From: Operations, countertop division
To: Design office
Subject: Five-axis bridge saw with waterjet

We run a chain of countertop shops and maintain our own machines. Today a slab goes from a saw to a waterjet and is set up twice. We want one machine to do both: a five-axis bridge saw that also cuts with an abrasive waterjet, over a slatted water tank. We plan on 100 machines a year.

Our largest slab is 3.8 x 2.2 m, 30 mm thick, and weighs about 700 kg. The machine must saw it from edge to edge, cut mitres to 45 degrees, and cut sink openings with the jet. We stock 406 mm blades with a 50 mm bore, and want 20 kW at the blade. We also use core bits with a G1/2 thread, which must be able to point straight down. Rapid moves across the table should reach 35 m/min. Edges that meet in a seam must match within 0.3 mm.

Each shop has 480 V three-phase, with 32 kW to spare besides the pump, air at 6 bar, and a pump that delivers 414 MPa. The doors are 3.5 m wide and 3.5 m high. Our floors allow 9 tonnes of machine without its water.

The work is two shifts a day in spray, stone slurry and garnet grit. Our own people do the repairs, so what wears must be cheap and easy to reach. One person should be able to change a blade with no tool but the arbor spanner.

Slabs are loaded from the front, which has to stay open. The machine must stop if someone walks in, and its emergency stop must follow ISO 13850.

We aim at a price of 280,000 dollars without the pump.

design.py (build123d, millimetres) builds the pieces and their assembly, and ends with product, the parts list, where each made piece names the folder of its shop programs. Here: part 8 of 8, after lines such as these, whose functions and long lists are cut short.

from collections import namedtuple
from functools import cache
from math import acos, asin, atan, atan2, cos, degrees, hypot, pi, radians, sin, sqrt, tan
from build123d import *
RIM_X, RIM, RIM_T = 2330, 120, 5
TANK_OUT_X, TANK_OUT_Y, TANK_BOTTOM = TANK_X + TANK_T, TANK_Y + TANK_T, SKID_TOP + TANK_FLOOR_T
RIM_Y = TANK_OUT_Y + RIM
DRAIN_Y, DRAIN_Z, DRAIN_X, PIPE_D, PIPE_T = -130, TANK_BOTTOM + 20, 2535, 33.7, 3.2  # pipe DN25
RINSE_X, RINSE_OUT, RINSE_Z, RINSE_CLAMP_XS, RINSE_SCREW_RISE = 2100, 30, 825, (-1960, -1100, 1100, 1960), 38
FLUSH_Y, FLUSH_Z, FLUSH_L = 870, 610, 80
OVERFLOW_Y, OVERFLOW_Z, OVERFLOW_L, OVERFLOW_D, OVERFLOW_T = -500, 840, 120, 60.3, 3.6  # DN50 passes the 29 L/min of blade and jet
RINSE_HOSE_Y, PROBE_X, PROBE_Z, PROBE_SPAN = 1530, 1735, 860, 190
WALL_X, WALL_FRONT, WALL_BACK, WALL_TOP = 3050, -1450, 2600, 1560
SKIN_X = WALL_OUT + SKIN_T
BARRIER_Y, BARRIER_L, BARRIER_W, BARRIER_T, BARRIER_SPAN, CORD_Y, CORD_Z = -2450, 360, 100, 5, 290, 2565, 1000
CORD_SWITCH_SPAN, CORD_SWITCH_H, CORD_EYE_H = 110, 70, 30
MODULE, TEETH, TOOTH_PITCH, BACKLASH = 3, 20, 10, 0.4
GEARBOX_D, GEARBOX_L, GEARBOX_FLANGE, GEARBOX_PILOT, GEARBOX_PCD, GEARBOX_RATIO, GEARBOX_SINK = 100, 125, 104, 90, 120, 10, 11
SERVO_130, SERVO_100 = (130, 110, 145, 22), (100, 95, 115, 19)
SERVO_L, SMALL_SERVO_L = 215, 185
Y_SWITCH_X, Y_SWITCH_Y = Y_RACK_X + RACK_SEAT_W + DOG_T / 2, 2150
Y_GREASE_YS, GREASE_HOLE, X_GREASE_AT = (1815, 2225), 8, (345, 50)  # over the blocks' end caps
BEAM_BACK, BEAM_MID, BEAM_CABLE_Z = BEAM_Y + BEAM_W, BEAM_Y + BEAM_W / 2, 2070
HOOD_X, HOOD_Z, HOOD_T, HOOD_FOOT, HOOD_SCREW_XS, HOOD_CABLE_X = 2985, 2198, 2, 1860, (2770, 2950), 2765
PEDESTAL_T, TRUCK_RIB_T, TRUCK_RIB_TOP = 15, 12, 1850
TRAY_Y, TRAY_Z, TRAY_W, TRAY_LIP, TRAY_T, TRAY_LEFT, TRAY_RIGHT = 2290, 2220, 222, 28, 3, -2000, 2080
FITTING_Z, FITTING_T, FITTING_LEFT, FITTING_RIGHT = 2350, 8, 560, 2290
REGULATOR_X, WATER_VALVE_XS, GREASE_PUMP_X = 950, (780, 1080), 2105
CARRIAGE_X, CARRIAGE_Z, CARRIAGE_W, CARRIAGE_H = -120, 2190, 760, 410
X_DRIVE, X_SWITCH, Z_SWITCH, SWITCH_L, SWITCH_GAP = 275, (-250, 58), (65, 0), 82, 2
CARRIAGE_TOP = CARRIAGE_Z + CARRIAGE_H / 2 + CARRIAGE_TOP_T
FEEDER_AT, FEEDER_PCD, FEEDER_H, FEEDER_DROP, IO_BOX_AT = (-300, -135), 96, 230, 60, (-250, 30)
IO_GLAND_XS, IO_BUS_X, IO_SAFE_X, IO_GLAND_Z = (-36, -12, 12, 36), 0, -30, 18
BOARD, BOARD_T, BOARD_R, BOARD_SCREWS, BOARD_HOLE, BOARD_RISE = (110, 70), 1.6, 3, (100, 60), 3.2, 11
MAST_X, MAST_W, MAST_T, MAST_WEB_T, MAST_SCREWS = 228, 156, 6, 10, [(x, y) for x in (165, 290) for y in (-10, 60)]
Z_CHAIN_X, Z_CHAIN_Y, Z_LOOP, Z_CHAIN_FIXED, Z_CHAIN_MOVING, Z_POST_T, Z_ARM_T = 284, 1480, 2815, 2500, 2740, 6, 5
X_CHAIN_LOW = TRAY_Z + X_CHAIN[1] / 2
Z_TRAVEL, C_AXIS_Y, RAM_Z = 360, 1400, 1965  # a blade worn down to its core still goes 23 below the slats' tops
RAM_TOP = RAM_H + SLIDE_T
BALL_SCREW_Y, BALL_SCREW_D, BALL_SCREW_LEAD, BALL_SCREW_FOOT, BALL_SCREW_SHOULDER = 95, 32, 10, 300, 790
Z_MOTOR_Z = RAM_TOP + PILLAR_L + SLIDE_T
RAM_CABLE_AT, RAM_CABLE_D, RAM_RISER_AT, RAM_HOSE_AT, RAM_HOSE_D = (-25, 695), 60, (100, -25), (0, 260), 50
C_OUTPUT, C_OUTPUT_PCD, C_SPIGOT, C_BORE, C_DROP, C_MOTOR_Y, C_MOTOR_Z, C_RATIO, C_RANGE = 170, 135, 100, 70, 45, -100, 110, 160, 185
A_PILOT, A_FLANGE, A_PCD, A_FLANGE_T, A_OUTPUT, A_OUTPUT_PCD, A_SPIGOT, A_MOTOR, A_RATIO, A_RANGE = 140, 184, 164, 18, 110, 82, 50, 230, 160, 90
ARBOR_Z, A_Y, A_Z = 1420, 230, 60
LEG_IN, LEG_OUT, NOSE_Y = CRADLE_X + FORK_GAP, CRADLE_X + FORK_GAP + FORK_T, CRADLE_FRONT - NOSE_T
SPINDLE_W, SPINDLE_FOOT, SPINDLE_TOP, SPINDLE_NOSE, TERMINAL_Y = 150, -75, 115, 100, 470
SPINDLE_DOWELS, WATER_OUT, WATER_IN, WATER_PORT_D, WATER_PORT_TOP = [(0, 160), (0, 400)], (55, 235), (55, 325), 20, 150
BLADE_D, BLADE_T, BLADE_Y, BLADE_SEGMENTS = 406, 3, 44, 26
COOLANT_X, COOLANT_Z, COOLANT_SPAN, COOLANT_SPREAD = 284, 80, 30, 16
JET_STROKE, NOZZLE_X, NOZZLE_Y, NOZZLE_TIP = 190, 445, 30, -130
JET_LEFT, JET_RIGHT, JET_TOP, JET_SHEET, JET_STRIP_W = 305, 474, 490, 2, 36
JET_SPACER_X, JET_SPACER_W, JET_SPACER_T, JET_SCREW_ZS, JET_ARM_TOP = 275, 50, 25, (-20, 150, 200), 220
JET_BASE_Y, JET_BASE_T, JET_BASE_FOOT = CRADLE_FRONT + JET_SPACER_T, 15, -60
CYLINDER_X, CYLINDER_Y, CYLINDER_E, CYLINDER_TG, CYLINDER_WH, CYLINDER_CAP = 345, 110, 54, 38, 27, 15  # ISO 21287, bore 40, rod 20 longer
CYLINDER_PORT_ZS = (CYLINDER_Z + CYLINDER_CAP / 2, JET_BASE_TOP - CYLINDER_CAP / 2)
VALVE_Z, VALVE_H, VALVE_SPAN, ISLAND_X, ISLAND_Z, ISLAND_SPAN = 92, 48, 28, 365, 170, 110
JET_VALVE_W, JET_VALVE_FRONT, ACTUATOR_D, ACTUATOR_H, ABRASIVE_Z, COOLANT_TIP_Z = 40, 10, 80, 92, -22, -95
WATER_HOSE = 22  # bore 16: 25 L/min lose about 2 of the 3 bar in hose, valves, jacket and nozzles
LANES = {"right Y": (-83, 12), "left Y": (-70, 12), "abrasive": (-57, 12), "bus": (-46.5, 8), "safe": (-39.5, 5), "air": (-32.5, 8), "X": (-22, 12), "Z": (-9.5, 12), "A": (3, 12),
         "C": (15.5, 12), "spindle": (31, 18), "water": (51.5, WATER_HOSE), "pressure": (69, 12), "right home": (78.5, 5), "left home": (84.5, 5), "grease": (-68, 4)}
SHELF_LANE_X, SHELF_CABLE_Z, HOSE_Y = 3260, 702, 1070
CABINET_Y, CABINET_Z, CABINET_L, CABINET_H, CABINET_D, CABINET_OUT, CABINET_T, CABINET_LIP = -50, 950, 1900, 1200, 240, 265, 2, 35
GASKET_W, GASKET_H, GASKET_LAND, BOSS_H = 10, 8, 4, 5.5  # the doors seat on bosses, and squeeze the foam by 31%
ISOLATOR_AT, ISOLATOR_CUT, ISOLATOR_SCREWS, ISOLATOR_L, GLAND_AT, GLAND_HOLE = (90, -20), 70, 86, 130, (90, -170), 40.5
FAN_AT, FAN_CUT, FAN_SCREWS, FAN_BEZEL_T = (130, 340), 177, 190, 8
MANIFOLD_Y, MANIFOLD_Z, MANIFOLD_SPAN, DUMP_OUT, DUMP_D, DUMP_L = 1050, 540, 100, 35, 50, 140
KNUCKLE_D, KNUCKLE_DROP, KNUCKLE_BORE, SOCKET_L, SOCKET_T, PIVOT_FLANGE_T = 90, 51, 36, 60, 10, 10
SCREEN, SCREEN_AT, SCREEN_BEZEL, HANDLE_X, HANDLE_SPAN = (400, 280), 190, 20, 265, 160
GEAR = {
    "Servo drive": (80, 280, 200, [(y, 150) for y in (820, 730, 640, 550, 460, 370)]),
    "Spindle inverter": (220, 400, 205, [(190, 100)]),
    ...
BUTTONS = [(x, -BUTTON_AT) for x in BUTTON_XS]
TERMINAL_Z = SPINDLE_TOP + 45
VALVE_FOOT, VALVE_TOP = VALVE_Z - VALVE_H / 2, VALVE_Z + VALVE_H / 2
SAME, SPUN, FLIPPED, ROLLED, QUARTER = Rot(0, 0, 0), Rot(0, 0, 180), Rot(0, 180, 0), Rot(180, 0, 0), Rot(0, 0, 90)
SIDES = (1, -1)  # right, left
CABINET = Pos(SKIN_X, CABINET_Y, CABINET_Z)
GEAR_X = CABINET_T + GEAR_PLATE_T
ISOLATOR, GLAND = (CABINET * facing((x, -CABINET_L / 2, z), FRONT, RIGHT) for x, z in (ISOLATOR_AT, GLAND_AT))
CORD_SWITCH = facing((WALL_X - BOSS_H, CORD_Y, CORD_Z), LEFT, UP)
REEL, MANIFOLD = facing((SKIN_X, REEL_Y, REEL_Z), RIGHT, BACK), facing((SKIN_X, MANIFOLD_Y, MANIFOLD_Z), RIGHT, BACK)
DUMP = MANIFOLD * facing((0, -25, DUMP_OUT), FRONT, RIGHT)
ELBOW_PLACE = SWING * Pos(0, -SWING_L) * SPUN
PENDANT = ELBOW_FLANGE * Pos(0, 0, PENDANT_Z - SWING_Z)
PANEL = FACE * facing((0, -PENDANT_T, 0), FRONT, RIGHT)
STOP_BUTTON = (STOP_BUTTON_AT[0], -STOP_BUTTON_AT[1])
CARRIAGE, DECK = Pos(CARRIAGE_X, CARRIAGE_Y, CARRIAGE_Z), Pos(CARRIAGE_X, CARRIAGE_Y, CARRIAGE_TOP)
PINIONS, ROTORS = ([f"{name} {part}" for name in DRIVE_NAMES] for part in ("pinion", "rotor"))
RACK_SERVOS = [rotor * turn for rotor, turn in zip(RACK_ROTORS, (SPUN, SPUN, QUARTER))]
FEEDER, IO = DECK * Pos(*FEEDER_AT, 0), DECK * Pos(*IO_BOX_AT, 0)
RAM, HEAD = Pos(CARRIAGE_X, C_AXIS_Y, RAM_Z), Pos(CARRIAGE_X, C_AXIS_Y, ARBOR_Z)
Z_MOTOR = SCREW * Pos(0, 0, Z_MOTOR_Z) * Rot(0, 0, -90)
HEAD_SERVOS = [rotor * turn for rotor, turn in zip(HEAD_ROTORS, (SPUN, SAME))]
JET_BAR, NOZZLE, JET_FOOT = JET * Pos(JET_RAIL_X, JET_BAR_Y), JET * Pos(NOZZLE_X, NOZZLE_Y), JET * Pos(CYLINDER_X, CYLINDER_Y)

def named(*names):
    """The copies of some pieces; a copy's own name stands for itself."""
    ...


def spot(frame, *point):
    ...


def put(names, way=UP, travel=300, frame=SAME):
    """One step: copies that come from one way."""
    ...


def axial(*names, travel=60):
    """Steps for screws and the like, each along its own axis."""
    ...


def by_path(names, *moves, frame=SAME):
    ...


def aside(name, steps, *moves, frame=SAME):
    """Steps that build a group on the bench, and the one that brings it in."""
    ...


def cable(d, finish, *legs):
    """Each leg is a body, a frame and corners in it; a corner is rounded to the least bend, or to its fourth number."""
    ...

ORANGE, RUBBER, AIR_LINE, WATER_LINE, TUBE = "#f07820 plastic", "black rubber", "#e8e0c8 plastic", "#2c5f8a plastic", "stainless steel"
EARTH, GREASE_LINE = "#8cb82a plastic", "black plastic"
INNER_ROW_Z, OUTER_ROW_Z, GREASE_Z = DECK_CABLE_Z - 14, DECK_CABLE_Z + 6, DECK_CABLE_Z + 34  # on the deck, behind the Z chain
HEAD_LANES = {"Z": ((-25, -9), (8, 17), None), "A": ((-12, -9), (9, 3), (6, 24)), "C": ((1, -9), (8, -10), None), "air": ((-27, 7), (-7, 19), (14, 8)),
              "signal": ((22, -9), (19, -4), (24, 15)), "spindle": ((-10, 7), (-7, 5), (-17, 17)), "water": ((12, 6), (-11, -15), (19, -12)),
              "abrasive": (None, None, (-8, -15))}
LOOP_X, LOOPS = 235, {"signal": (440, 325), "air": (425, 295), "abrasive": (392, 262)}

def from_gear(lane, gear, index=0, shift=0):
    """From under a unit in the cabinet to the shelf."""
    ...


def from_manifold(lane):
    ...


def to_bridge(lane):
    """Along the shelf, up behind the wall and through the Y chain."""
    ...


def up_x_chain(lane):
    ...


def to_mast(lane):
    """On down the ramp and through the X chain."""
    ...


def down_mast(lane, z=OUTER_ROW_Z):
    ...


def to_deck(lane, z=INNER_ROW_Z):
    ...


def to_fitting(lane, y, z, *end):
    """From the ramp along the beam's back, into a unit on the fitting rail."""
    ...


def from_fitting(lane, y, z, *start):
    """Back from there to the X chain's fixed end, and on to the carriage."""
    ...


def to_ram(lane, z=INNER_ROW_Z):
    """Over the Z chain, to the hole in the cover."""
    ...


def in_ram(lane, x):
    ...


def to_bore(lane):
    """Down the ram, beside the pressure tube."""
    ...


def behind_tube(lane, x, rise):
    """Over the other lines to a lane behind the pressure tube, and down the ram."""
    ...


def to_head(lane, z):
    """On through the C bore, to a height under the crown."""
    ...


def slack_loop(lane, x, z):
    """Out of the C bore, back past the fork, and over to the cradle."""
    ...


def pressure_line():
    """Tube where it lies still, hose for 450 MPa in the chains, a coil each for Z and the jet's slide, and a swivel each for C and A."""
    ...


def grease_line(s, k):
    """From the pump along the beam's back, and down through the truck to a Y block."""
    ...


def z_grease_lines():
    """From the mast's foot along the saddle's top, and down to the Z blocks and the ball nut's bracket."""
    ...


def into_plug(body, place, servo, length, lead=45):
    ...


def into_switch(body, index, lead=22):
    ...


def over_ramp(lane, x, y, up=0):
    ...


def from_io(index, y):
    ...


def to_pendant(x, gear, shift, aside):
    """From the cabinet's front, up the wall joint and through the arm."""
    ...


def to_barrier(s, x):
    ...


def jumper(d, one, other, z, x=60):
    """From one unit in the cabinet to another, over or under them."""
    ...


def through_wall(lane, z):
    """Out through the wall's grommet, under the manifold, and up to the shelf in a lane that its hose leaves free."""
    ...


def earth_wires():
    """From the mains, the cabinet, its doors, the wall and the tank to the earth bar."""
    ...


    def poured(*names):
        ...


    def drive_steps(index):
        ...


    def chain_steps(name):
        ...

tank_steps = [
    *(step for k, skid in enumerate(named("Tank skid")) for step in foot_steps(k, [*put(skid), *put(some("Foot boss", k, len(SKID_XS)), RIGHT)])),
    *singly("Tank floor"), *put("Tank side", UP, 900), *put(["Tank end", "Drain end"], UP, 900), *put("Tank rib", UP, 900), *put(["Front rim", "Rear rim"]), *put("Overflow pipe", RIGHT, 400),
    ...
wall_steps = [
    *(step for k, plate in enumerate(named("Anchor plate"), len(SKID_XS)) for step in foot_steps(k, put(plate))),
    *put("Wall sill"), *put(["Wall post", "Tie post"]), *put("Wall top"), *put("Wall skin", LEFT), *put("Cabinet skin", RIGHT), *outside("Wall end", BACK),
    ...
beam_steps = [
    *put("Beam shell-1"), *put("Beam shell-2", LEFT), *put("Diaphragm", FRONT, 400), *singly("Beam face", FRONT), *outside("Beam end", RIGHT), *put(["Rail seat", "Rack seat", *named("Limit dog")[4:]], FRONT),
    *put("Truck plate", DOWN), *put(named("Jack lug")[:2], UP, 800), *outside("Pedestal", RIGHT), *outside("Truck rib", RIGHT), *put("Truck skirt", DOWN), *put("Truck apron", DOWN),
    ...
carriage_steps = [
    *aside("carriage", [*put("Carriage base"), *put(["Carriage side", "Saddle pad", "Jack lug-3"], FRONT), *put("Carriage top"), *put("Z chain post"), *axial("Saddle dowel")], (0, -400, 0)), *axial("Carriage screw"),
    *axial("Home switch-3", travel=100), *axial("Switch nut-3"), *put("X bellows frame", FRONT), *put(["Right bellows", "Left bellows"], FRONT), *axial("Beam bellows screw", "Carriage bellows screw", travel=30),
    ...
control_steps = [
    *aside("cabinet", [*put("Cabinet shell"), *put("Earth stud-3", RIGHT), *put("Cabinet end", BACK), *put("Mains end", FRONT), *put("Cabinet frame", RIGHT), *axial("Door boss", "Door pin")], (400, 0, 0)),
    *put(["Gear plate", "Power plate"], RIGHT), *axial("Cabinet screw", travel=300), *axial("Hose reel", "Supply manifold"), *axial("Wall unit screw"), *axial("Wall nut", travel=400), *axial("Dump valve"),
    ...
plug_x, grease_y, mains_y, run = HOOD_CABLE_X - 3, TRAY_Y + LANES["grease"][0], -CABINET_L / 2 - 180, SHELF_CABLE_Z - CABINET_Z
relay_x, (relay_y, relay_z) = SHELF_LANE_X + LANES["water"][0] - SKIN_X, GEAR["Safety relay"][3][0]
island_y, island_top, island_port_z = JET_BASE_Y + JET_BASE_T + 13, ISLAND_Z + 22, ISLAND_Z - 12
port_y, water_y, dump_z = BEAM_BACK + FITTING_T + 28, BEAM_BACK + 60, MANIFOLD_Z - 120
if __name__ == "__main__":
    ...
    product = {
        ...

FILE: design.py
        "couples": [
            *({"follows": name, "drive": axis, "ratio": s * 360 / (TEETH * TOOTH_PITCH), "between": [f"Pinion-{k}", rack], "unit": True}
              for k, (name, axis, s, rack) in enumerate(zip(PINIONS, "YYX", (-1, 1, -1), named("Y rack", "X rack")), 1)),
            *({"follows": rotor, "drive": pinion, "ratio": GEARBOX_RATIO, "between": [f"Gearbox input-{k}", f"Gearbox output-{k}"], "unit": True} for k, (rotor, pinion) in enumerate(zip(ROTORS, PINIONS), 1)),
            {"follows": "Z screw", "drive": "Z", "ratio": 360 / BALL_SCREW_LEAD, "between": ["Ball screw-1", "Ball nut-1"], "unit": True},
            {"follows": "C rotor", "drive": "C", "ratio": C_RATIO, "between": ["C input-1", "C output-1"], "unit": True},
            {"follows": "A rotor", "drive": "A", "ratio": -A_RATIO, "between": ["A input-1", "A output-1"], "unit": True},
        ],
        # 9.5 Nm x 10 x 0.95 on a pinion of radius 31.8 gives 2830 N. The controller keeps a 406 blade under 2000 rpm; the rest of the speed is for tools in the arbor's thread.
        # Y has two drives, geared electronically: the right one is named, with the force of both
        "drives": [
            {"joint": "Y", "by": ["Rack servo-1", "Rack servo rotor-1"], "rated": 5660, "peak": 15000, "speed": 667, "brake": True},
            {"joint": "X", "by": ["Rack servo-3", "Rack servo rotor-3"], "rated": 2830, "peak": 7500, "speed": 667, "brake": True},
            {"joint": "Z", "by": ["Z servo-1", "Z servo rotor-1"], "rated": 5370, "peak": 15000, "speed": 133, "brake": True},
            {"joint": "C", "by": ["Head servo-1", "Head servo rotor-1"], "rated": 500, "peak": 1250, "speed": 90, "brake": True},
            {"joint": "A", "by": ["Head servo-2", "Head servo rotor-2"], "rated": 600, "peak": 1500, "speed": 60, "brake": True},
            {"joint": "blade", "by": ["Spindle-1", "Arbor-1"], "rated": 95, "peak": 140, "speed": 24000},
            {"joint": "jet", "by": ["Air cylinder-1", "Piston rod-1"], "rated": 630, "peak": 750, "speed": 160},
        ],
        "tools": [{"on": "Blade-1", "at": spot(HEAD, 0, BLADE_Y, -BLADE_D / 2), "payload_kg": 10}, {"on": "Cutting head-1", "at": spot(NOZZLE, 0, 0, NOZZLE_TIP), "payload_kg": 1}],
        "slings": [*([copy, "frame", "bridge"] for copy in named("Front bellows", "Rear bellows", "Y chain")), *([copy, "bridge", "carriage"] for copy in named("Right bellows", "Left bellows", "X chain")),
                   *([copy, "carriage", "ram"] for copy in named("Z bellows", "Z chain"))],
        # 480 V, 3 phase, from the shop's floor box: gland, isolator, 80 A main breaker, two contactors in series, fuse block.
        #   Spindle: 63 A fuses, inverter (45 A) with its braking resistor, one 18 cable of 4 x 10 mm2 with the thermistor's pair.
        #   Each servo: 32 A fuses for all six, its own drive (21 A peak), one orange 12 cable of 4 x 1.5 mm2 with the brake's and the encoder's pair.
        # 24 V, 20 A from the power supply, on 6 A fuses ahead of the contactors, in four fused circuits: controller with pendant and bus cable, safety relay, brakes, cabinet fan.
        #   Push buttons and beacon: the panel computer's inputs and output. Inverter and drives: the controller's field bus.
        #   Bus cable, 8: IO board on the carriage (X and Z switches; through the 6 signal cable the reed switches).
        #   Safe cable, 5: the only feed of the coils that the IO board switches (feeder gate; through the signal cable the jet's valve and its slide's).
        #   Y switches: the Y drives' inputs. Water valve, flow switch, air switch and grease pump: controller, by a branch of the bus cable. Blade probe: controller.
        #   Each axis' switch sees a dog or a window 10 ahead of either buffer: it is the limit switch, and homes at the rear, the left and the top.
        # Stop circuit, 24 V, two channels, stop category 1: stop button, pull cord and light barriers to the safety relay.
        #   At once its contacts kill the safe cable, so that a spring shuts the jet's valve, open the dump valve, stop the pump, and start the drives' safe stop 1.
        #   The inverter brakes the blade (0.13 kg m2 at 2000 rpm) with 95 Nm in 0.3 s; the Y drives halt the bridge from 667 mm/s in 0.1 s and 35 mm.
        #   After 0.5 s its delayed contacts drop both contactors and all six brakes, which also halt the axes if the mains fail.
        # Earth: cabinet, doors, right wall and tank by their own wires; the left wall by the bolted ties; bridge, carriage and head by the earth cores of their motors' cables.
        # From the supply manifold: abrasive, air at 6 bar, blade water at 3 bar (valve, flow switch, the spindle's jacket, cock, two nozzles), jet water at 414 MPa from the pump, which stands apart.
        # Lines through the C bore are made for torsion, and have the ram's height to twist in.
        "cables": [
            cable(12, ORANGE, from_gear("right Y", "Servo drive", 0), *to_bridge("right Y"), over_ramp("right Y", plug_x, BEAM_MID), into_plug("bridge", RACK_SERVOS[0], SERVO_130, SERVO_L, 41)),
            cable(12, ORANGE, from_gear("left Y", "Servo drive", 1), *to_bridge("left Y"), over_ramp("left Y", plug_x - 14, BEAM_MID + 14),
                  ("bridge", SAME, (plug_x, BEAM_MID + 13, HOOD_Z + 60), (plug_x, BEAM_MID + 13, BEAM_CABLE_Z), (-plug_x, BEAM_MID + 13, BEAM_CABLE_Z)), into_plug("bridge", RACK_SERVOS[1], SERVO_130, SERVO_L, 41)),
            cable(12, ORANGE, from_gear("X", "Servo drive", 2), *to_deck("X", OUTER_ROW_Z), ("carriage", DECK, (MAST_X + LANES["X"][0], -10, 85), (CARRIAGE_W / 2 + 45, -40, 85), (CARRIAGE_W / 2 + 45, -260, 0)),
                  into_plug("carriage", RACK_SERVOS[2], SERVO_130, SERVO_L)),
            cable(12, ORANGE, from_gear("Z", "Servo drive", 3), *to_deck("Z"), *to_ram("Z"), in_ram("Z", RAM_RISER_AT[0]), ("ram", RAM, (*RAM_RISER_AT, RAM_TOP + 75), (0, -45, Z_MOTOR_Z + 55)),
                  into_plug("ram", Z_MOTOR, SERVO_130, SERVO_L)),
            cable(12, ORANGE, from_gear("C", "Servo drive", 4), *to_deck("C"), *to_ram("C"), in_ram("C", 55), ("ram", RAM, (55, -17, 580), (0, -225, 450)), into_plug("ram", HEAD_SERVOS[0], SERVO_100, SMALL_SERVO_L)),
            cable(12, ORANGE, from_gear("A", "Servo drive", 5), *to_deck("A"), *to_ram("A"), *behind_tube("A", 90, 13), ("swivel", HEAD, (*HEAD_LANES["A"][2], 455), (LOOP_X, HEAD_LANES["A"][2][1], 455), (LOOP_X, A_Y + 170, 455), (LOOP_X, A_Y + 170, A_Z)),
                  into_plug("swivel", HEAD_SERVOS[1], SERVO_100, SMALL_SERVO_L, 90)),
            cable(18, ORANGE, from_gear("spindle", "Spindle inverter"), *to_deck("spindle", OUTER_ROW_Z), *to_ram("spindle", OUTER_ROW_Z), *to_head("spindle", 380), ("cradle", HEAD, (0, 330, TERMINAL_Z), (0, TERMINAL_Y, TERMINAL_Z))),
            cable(8, RUBBER, from_gear("bus", "Controller", 0, 65), *to_mast("bus"), ("carriage", DECK, (MAST_X + LANES["bus"][0], 190, 275)),
                  ("carriage", IO, (0, 160, 150), (0, 160, IO_GLAND_Z), (0, BOARD[1] / 2, IO_GLAND_Z))),
            cable(5, "yellow plastic", from_gear("safe", "Safety relay", 0, -15), *to_mast("safe"), ("carriage", DECK, (MAST_X + LANES["safe"][0], 200, 300)),
                  ("carriage", IO, (IO_SAFE_X, 175, 170), (IO_SAFE_X, 175, IO_GLAND_Z), (IO_SAFE_X, BOARD[1] / 2, IO_GLAND_Z))),
            cable(5, RUBBER, from_gear("right home", "Servo drive", 0, 25), *to_bridge("right home"), over_ramp("right home", plug_x + 30, Y_SWITCH_Y, 12),
                  ("bridge", SAME, (plug_x + 30, Y_SWITCH_Y, TRUCK_RIB_TOP)), into_switch("bridge", 0, 150)),
            cable(5, RUBBER, from_gear("left home", "Servo drive", 1, 25), *to_bridge("left home"), over_ramp("left home", plug_x + 12, BEAM_MID - 13, 12),
                  ("bridge", SAME, (plug_x + 12, BEAM_MID - 13, BEAM_CABLE_Z), (-plug_x - 12, BEAM_MID - 13, BEAM_CABLE_Z), (-plug_x - 12, BEAM_MID - 13, HOOD_Z + 30)), into_switch("bridge", 1, 535)),
            cable(6, RUBBER, ("bridge", SAME, (GREASE_PUMP_X + 330, TRAY_Y + LANES["bus"][0], FITTING_Z + 58), (GREASE_PUMP_X + 250, BEAM_BACK + 50, FITTING_Z + 40), (GREASE_PUMP_X + 140, BEAM_BACK + 50, FITTING_Z + 40))),
            *(cable(5, RUBBER, ("bridge", SAME, (GREASE_PUMP_X - 130 + 8 * k, y, FITTING_Z + 70), (GREASE_PUMP_X - 130 + 8 * k, y, FITTING_Z + 130), (x, y, FITTING_Z + 130), (x, y, FITTING_Z + top)))
              for k, (x, y, top) in enumerate(((WATER_VALVE_XS[1], BEAM_BACK + 36, 75), (WATER_VALVE_XS[0], BEAM_BACK + 44, 75), (REGULATOR_X, BEAM_BACK + 70, 110)))),
            cable(6, RUBBER, ("frame", SAME, (PROBE_X + 70, RIM_Y + 70, PROBE_Z), (RIM_X, RIM_Y + 70, PROBE_Z), (RIM_X + 160, RINSE_HOSE_Y + 20, RINSE_Z - 60), (WALL_X - 200, RINSE_HOSE_Y + 20, MANIFOLD_Z),
                              (SKIN_X + 215, RINSE_HOSE_Y + 20, MANIFOLD_Z), (SKIN_X + 195, HOSE_Y + 40, MANIFOLD_Z + 70), (SKIN_X + 195, HOSE_Y + 40, SHELF_CABLE_Z + 12)),
                  ("frame", CABINET, (195, -250, SHELF_CABLE_Z + 12 - CABINET_Z), (195, -250, 180), (GEAR_X + GEAR["Controller"][2], -250, 180))),
            cable(5, RUBBER, from_io(0, -126)),
            cable(5, RUBBER, from_io(1, -112), ("carriage", CARRIAGE, (-215, -82, 233), (-215, -82, 170), (-215, -20, 120), (-215, -20, -190), (Z_SWITCH[0], -20, -190)), into_switch("carriage", 3, 21)),
            cable(5, RUBBER, from_io(2, -102), ("carriage", CARRIAGE, (-198, -72, 233), (-198, -72, X_SWITCH[1])), into_switch("carriage", 2, 39)),
            cable(6, RUBBER, from_io(3, -90), ("carriage", DECK, (0, -60, 11), (Z_CHAIN_X + 22, -60, 11)), *to_ram("signal", CARRIAGE_TOP + 11), *to_bore("signal"),
                  *slack_loop("signal", JET_SPACER_X - 15, ISLAND_Z + 10), ("cradle", HEAD, (JET_SPACER_X - 15, island_y + 17, ISLAND_Z + 10), (ISLAND_X - 40, island_y + 17, ISLAND_Z + 10))),
            cable(3, RUBBER, ("cradle", HEAD, *((CYLINDER_X + 6.5, y, z) for y, z in ((JET_BASE_Y - 1, CYLINDER_PORT_ZS[1]), (island_y, CYLINDER_PORT_ZS[1]), (island_y, island_top))))),
            cable(8, AIR_LINE, from_manifold("air"), *to_fitting("air", BEAM_BACK + 32, FITTING_Z - 48, *((REGULATOR_X + 15, BEAM_BACK + 32, FITTING_Z - z) for z in (48, 20)))),
            cable(8, AIR_LINE, *from_fitting("air", BEAM_BACK + 41, FITTING_Z - 48, *((REGULATOR_X - 15, BEAM_BACK + 41, FITTING_Z - z) for z in (20, 48))), *to_ram("air", OUTER_ROW_Z), *behind_tube("air", 70, 25),
                  *slack_loop("air", JET_SPACER_X - 25, island_port_z), ("cradle", HEAD, (JET_SPACER_X - 25, island_y, island_port_z), (ISLAND_X - 45, island_y, island_port_z))),
            *(cable(6, AIR_LINE, ("cradle", HEAD, (CYLINDER_X, island_y, ISLAND_Z + s * 22), (CYLINDER_X, island_y, z), (CYLINDER_X, JET_BASE_Y - 1, z))) for s, z in zip((-1, 1), CYLINDER_PORT_ZS)),
            cable(6, AIR_LINE, ("cradle", HEAD, (ISLAND_X + 45, island_y, island_port_z), (JET_RIGHT + 44, island_y, island_port_z), (JET_RIGHT + 44, island_y, 330)),
                  ("jet", NOZZLE, (73, 0, 300), (0, 0, 300), (0, 0, VALVE_TOP + ACTUATOR_H))),
            cable(WATER_HOSE, WATER_LINE, from_manifold("water"), *to_fitting("water", water_y, FITTING_Z - 36, (WATER_VALVE_XS[1] + 320, water_y, FITTING_Z - 36),
                                                                              *((WATER_VALVE_XS[1] + x, port_y, FITTING_Z) for x in (170, 30)))),
            cable(15, WATER_LINE, ("bridge", SAME, *((x + s * out, port_y, FITTING_Z + up) for x, s in zip(WATER_VALVE_XS, SIDES) for out, up in ((30, 0), (80, 0), (80, 96))[::s]))),
            cable(WATER_HOSE, WATER_LINE, *from_fitting("water", water_y, FITTING_Z - 64, *((WATER_VALVE_XS[0] + x, port_y, FITTING_Z - z) for x, z in ((-30, 0), (-120, 0), (-120, 145), (120, 145))),
                                                        (WATER_VALVE_XS[1] + 220, water_y, FITTING_Z - 64)),
                  *to_ram("water", OUTER_ROW_Z), *to_head("water", 350), ("cradle", HEAD, (*WATER_IN, 400), (*WATER_IN, WATER_PORT_TOP))),
            cable(WATER_HOSE, WATER_LINE, ("cradle", HEAD, (*WATER_OUT, WATER_PORT_TOP), (*WATER_OUT, 300), (WATER_OUT[0], NOSE_Y - 12, 300), (COOLANT_X, NOSE_Y - 12, 300), (COOLANT_X, NOSE_Y - 12, COOLANT_Z + 25))),
            cable(12, "#9a9a9a plastic", from_manifold("abrasive"), *to_mast("abrasive"), ("carriage", DECK, (MAST_X + LANES["abrasive"][0], 200, 745, 150)), ("carriage", FEEDER, (0, 0, 520, 150), (0, 0, FEEDER_H))),
            cable(10, "#1f9a90 plastic", ("carriage", FEEDER, (0, 0, -FEEDER_DROP), (0, 0, -FEEDER_DROP - Z_TRAVEL)),
                  ("ram", RAM, (-230, 0, 50), (-230, *RAM_HOSE_AT), *((*HEAD_LANES["abrasive"][2], z) for z in (RAM_HOSE_AT[1], C_MOTOR_Z))),
                  *slack_loop("abrasive", 296, 330), ("cradle", HEAD, (296, -30, 330)), ("jet", NOZZLE, (-100, 0, ABRASIVE_Z), (-28, 0, ABRASIVE_Z))),
            *pressure_line(),
            *(grease_line(s, k) for s in SIDES for k in range(2)),

            cable(4, GREASE_LINE, ("bridge", SAME, *((TRAY_RIGHT + 10, y, z) for y, z in ((BEAM_BACK + 70, FITTING_Z + 70), (BEAM_BACK + 70, FITTING_Z + 100), (grease_y, FITTING_Z + 100), (grease_y, X_CHAIN_LOW)))),
                  *up_x_chain("grease"), down_mast("grease", GREASE_Z), ("carriage", DECK, (*X_GREASE_AT, GREASE_Z - CARRIAGE_TOP), (*X_GREASE_AT, -38))),
            *z_grease_lines(),
            cable(10, RUBBER, *to_pendant(55, "Controller", -65, 6), ("pendant", PENDANT, (0, 0, -210)), ("pendant", PANEL, (0, -SCREEN_AT, -50))),
            cable(6, RUBBER, *to_pendant(40, "Safety relay", -15, -8), ("pendant", PENDANT, (-10, 0, -100)), ("pendant", PANEL, (*STOP_BUTTON, -90), (*STOP_BUTTON, -50))),
            *(cable(4, RUBBER, ("pendant", PANEL, (x, y, -50), (x, y, -70), (x, -SCREEN_AT - 110, -70), (x, -SCREEN_AT - 110, -50))) for x, y in BUTTONS),
            cable(5, RUBBER, ("swing arm", ELBOW_PLACE, (0, -5, KNUCKLE_D / 2 - 15), (0, -9, 15), (0, -10, -90)), ("pendant", PANEL, (80, -150, -90), (80, -150, -50))),
            cable(6, RUBBER, ("frame", CABINET, (100, -555, 245), (100, -555, 520), (100, CABINET_L / 2 - 40, 520), (100, CABINET_L / 2 - 40, FAN_AT[1] + FAN_CUT / 2 - 2))),
            cable(6, RUBBER, to_barrier(1, 20)), cable(6, RUBBER, to_barrier(-1, 30)),
            cable(5, RUBBER, ("frame", CORD_SWITCH, (-40, 0, 30), (MANIFOLD_Z + 25 - CORD_Z, 0, 30)), ("frame", SAME, (WALL_X - 140, RINSE_HOSE_Y + 100, MANIFOLD_Z + 25), (WALL_X - 140, RINSE_HOSE_Y, MANIFOLD_Z + 25)),
                  through_wall("water", MANIFOLD_Z + 25), ("frame", CABINET, (relay_x, relay_y, run), (relay_x, relay_y, relay_z), (GEAR_X + GEAR["Safety relay"][2], relay_y, relay_z))),
            cable(6, RUBBER, ("frame", CABINET, (73, relay_y - 15, relay_z - GEAR["Safety relay"][1] / 2), (73, relay_y - 15, run), (73, mains_y + 90, run), (73, mains_y + 90, -500), (170, mains_y + 90, -750), (170, mains_y + 90, -CABINET_Z))),  # to the pump
            cable(5, "yellow plastic", ("frame", SAME, (SKIN_X + DUMP_OUT + DUMP_D / 2, MANIFOLD_Y, dump_z), *((SKIN_X + relay_x - 7, MANIFOLD_Y - y, z) for y, z in ((0, dump_z), (90, dump_z), (90, MANIFOLD_Z - 60),
                                                                                                                                                    (20, SHELF_CABLE_Z - 60), (20, SHELF_CABLE_Z)))),
                  ("frame", CABINET, (relay_x - 7, relay_y, run), (relay_x - 7, relay_y, relay_z - 20), (GEAR_X + GEAR["Safety relay"][2], relay_y, relay_z - 20))),
            cable(12, RUBBER, ("frame", DUMP, (0, 0, DUMP_L), (0, 0, DUMP_L + 70)), ("frame", SAME, (SKIN_X + 150, MANIFOLD_Y - 70, 220), (SKIN_X + 150, MANIFOLD_Y - 70, 0))),  # to the floor's drain
            jumper(10, ("Spindle inverter", 0, 60), ("Brake resistor", 0, 0), -180, 100),
            cable(26, RUBBER, ("frame", CABINET, (170, mains_y, -CABINET_Z), (170, mains_y, -750), (GLAND_AT[0], mains_y, -500), (GLAND_AT[0], mains_y, GLAND_AT[1]), (GLAND_AT[0], 45 - CABINET_L / 2, GLAND_AT[1]))),
            cable(16, RUBBER, ("frame", GLAND, (0, 0, -45), (0, 0, -100)), ("frame", ISOLATOR, (0, 1 - ISOLATOR_CUT / 2, -100))),
            cable(16, RUBBER, ("frame", ISOLATOR, (0, ISOLATOR_CUT / 2 - 1, -90), (0, 100, -90)), ("frame", CABINET, (ISOLATOR_AT[0], -750, 80), (ISOLATOR_AT[0], -750, -35))),
            jumper(16, ("Main breaker", 0, 30), ("Contactor", 1, -20), 30, 52), jumper(16, ("Contactor", 1, 0), ("Contactor", 0, 0), 10, 110), jumper(16, ("Contactor", 0, 0), ("Fuse block", 0, 0), -240, 95),
            cable(16, RUBBER, ("frame", CABINET, (85, -545, -55), (85, -545, 45), (85, 80, 45))),
            *(jumper(10, one, ("Servo drive", k, -10), z, 30) for one, k, z in [(("Fuse block", 0, -20), 5, 400), *((("Servo drive", k + 1, 10), k, 335) for k in range(5))]),
            jumper(6, ("Main breaker", 0, 0), ("Fuse block", 0, -40), 0, 85), jumper(6, ("Fuse block", 0, 0), ("Power supply", 0, 0), 290, 60),
            jumper(6, ("Power supply", 0, 15), ("Safety relay", 0, 0), 280, 90), jumper(6, ("Power supply", 0, -15), ("Controller", 0, 0), 330, 80),
            cable(5, RUBBER, ("frame", CABINET, (120, relay_y + 10, relay_z - GEAR["Safety relay"][1] / 2), (120, relay_y + 10, -55))), jumper(5, ("Contactor", 1, 30), ("Contactor", 0, -30), -25, 130),
            *(jumper(6, one, other, 360, 120) for one, other in [(("Controller", 0, 40), ("Spindle inverter", 0, 0)), (("Spindle inverter", 0, 60), ("Servo drive", 5, -20)),
                                                                *((("Servo drive", k + 1, 20), ("Servo drive", k, -20)) for k in range(5))]),
            *earth_wires(),
            cable(12, WATER_LINE, ("frame", Pos(SHELF_LANE_X + LANES["pressure"][0], MANIFOLD_Y - 25), (0, 0, MANIFOLD_Z + 25), (0, 0, 850)), ("frame", REEL, (0, -250, 20), (0, -40, 20))),
            cable(20, RUBBER, ("frame", SAME, (RINSE_X + FLUSH_L, RIM_Y + RINSE_OUT, RINSE_Z), (RIM_X + 60, RIM_Y + RINSE_OUT, RINSE_Z), (RIM_X + 160, RINSE_HOSE_Y, RINSE_Z - 60), (WALL_X - 200, RINSE_HOSE_Y, MANIFOLD_Z),
                               (SKIN_X + 120, RINSE_HOSE_Y, MANIFOLD_Z), (SKIN_X + 120, MANIFOLD_Y + 36, MANIFOLD_Z))),
            cable(20, RUBBER, ("frame", SAME, (-RINSE_X - FLUSH_L, RIM_Y + RINSE_OUT, RINSE_Z), (-RIM_X - 150, RIM_Y + RINSE_OUT, RINSE_Z), (-RIM_X - 150, FLUSH_Y + 170, FLUSH_Z + 80), (-RIM_X, FLUSH_Y, FLUSH_Z), (-TANK_OUT_X - FLUSH_L, FLUSH_Y, FLUSH_Z))),
            cable(20, RUBBER, ("frame", SAME, (SKIN_X + 50, MANIFOLD_Y + 36, MANIFOLD_Z), (SKIN_X + 50, RINSE_HOSE_Y - 22, MANIFOLD_Z), (WALL_X - 200, RINSE_HOSE_Y - 22, MANIFOLD_Z), (RIM_X + 150, RINSE_HOSE_Y - 22, FLUSH_Z + 80),
                               (RIM_X + 150, FLUSH_Y + 170, FLUSH_Z + 80), (RIM_X, FLUSH_Y, FLUSH_Z), (TANK_OUT_X + FLUSH_L, FLUSH_Y, FLUSH_Z))),
            cable(6, "yellow plastic", ("frame", SAME, (CORD_EYE_H - WALL_X, CORD_Y, CORD_Z), (WALL_X - BOSS_H - CORD_SWITCH_H, CORD_Y, CORD_Z))),
        ],
        "order": [
            *tank_steps, *wall_steps, *aside("bridge", beam_steps, (0, 0, 40), (0, -900, 0), (-40, 0, 0), (0, 0, 1200)), *poured("Block resin"), *axial("Truck screw"), *drive_steps(0), *drive_steps(1),
            *axial("Home switch-1", "Home switch-2", travel=100), *axial("Switch nut-1", "Switch nut-2"),
            *put(named("Y bellows frame")[:4]), *by_path(named("Y bellows frame")[4:6], (0, 0, 50), (-45, 0, 0), (0, 0, 400)), *by_path(named("Y bellows frame")[6:], (0, 100, 0), (0, 0, 400)),
            *put(["Front bellows", "Rear bellows"]), *axial("Wall bellows screw", "Truck bellows screw", travel=30), *carriage_steps, *put("Motor hood"), *axial("Hood screw", "Hood grommet"),
            *chain_steps("Y chain"), *chain_steps("X chain"), *chain_steps("Z chain"), *control_steps,
        ],
        "show": [
            {"move": {"Y": -1500, "X": -1100, "blade": 720}, "seconds": 1},
            {"move": {"Z": -308, "blade": 1440}, "seconds": 0.5},
            {"move": {"X": 1300, "blade": 4320}, "seconds": 1.3, "steady": True},
            {"move": {"Z": -100, "blade": 4680}, "seconds": 0.3},
            {"move": {"C": 90, "A": 45, "blade": 5040}, "seconds": 0.6},
            {"move": {"Z": -253, "blade": 5400}, "seconds": 0.3},
            {"move": {"Y": -2300, "blade": 6840}, "seconds": 0.8, "steady": True},
            {"move": {"Z": -100, "blade": 7200}, "seconds": 0.3},
            {"move": {"C": 0, "A": 0, "jet": -JET_STROKE}, "seconds": 0.6},
            {"move": {"Z": -185}, "seconds": 0.2},
            {"move": {"X": 600, "Y": -1900}, "seconds": 0.7},
        ],
        "carries": [{"on": named("Slat"), "newtons": 7000}],  # a granite slab 3800 x 2200 x 30
        # Each pair is bolted up and aligned, and its dowel holes are reamed through both pieces, which then stay a set
        "tolerances": {"together": [["Fork crown", "Fork cheek"], ["Cradle top", "Cradle side"], ["Saddle", "Saddle pad"]]},
        "stands": False,
        "mounted": named("Anchor plate", "Levelling foot"),  # once level, the walls are anchored by their plates and the tank by its feet
        "spec": {"grams": 7300000, "volts": 480, "watts": 32000,
                 "flows": [{"of": "water", "bar": 0.1, "in": [TANK_OUT_X + 10, DRAIN_Y, DRAIN_Z], "out": [DRAIN_X + 60, DRAIN_Y, DRAIN_Z], "bore": 24},
                           {"of": "water", "bar": 0.01, "in": [TANK_OUT_X + 10, OVERFLOW_Y, OVERFLOW_Z], "out": [TANK_OUT_X + OVERFLOW_L - 10, OVERFLOW_Y, OVERFLOW_Z], "bore": 50}]},
    }
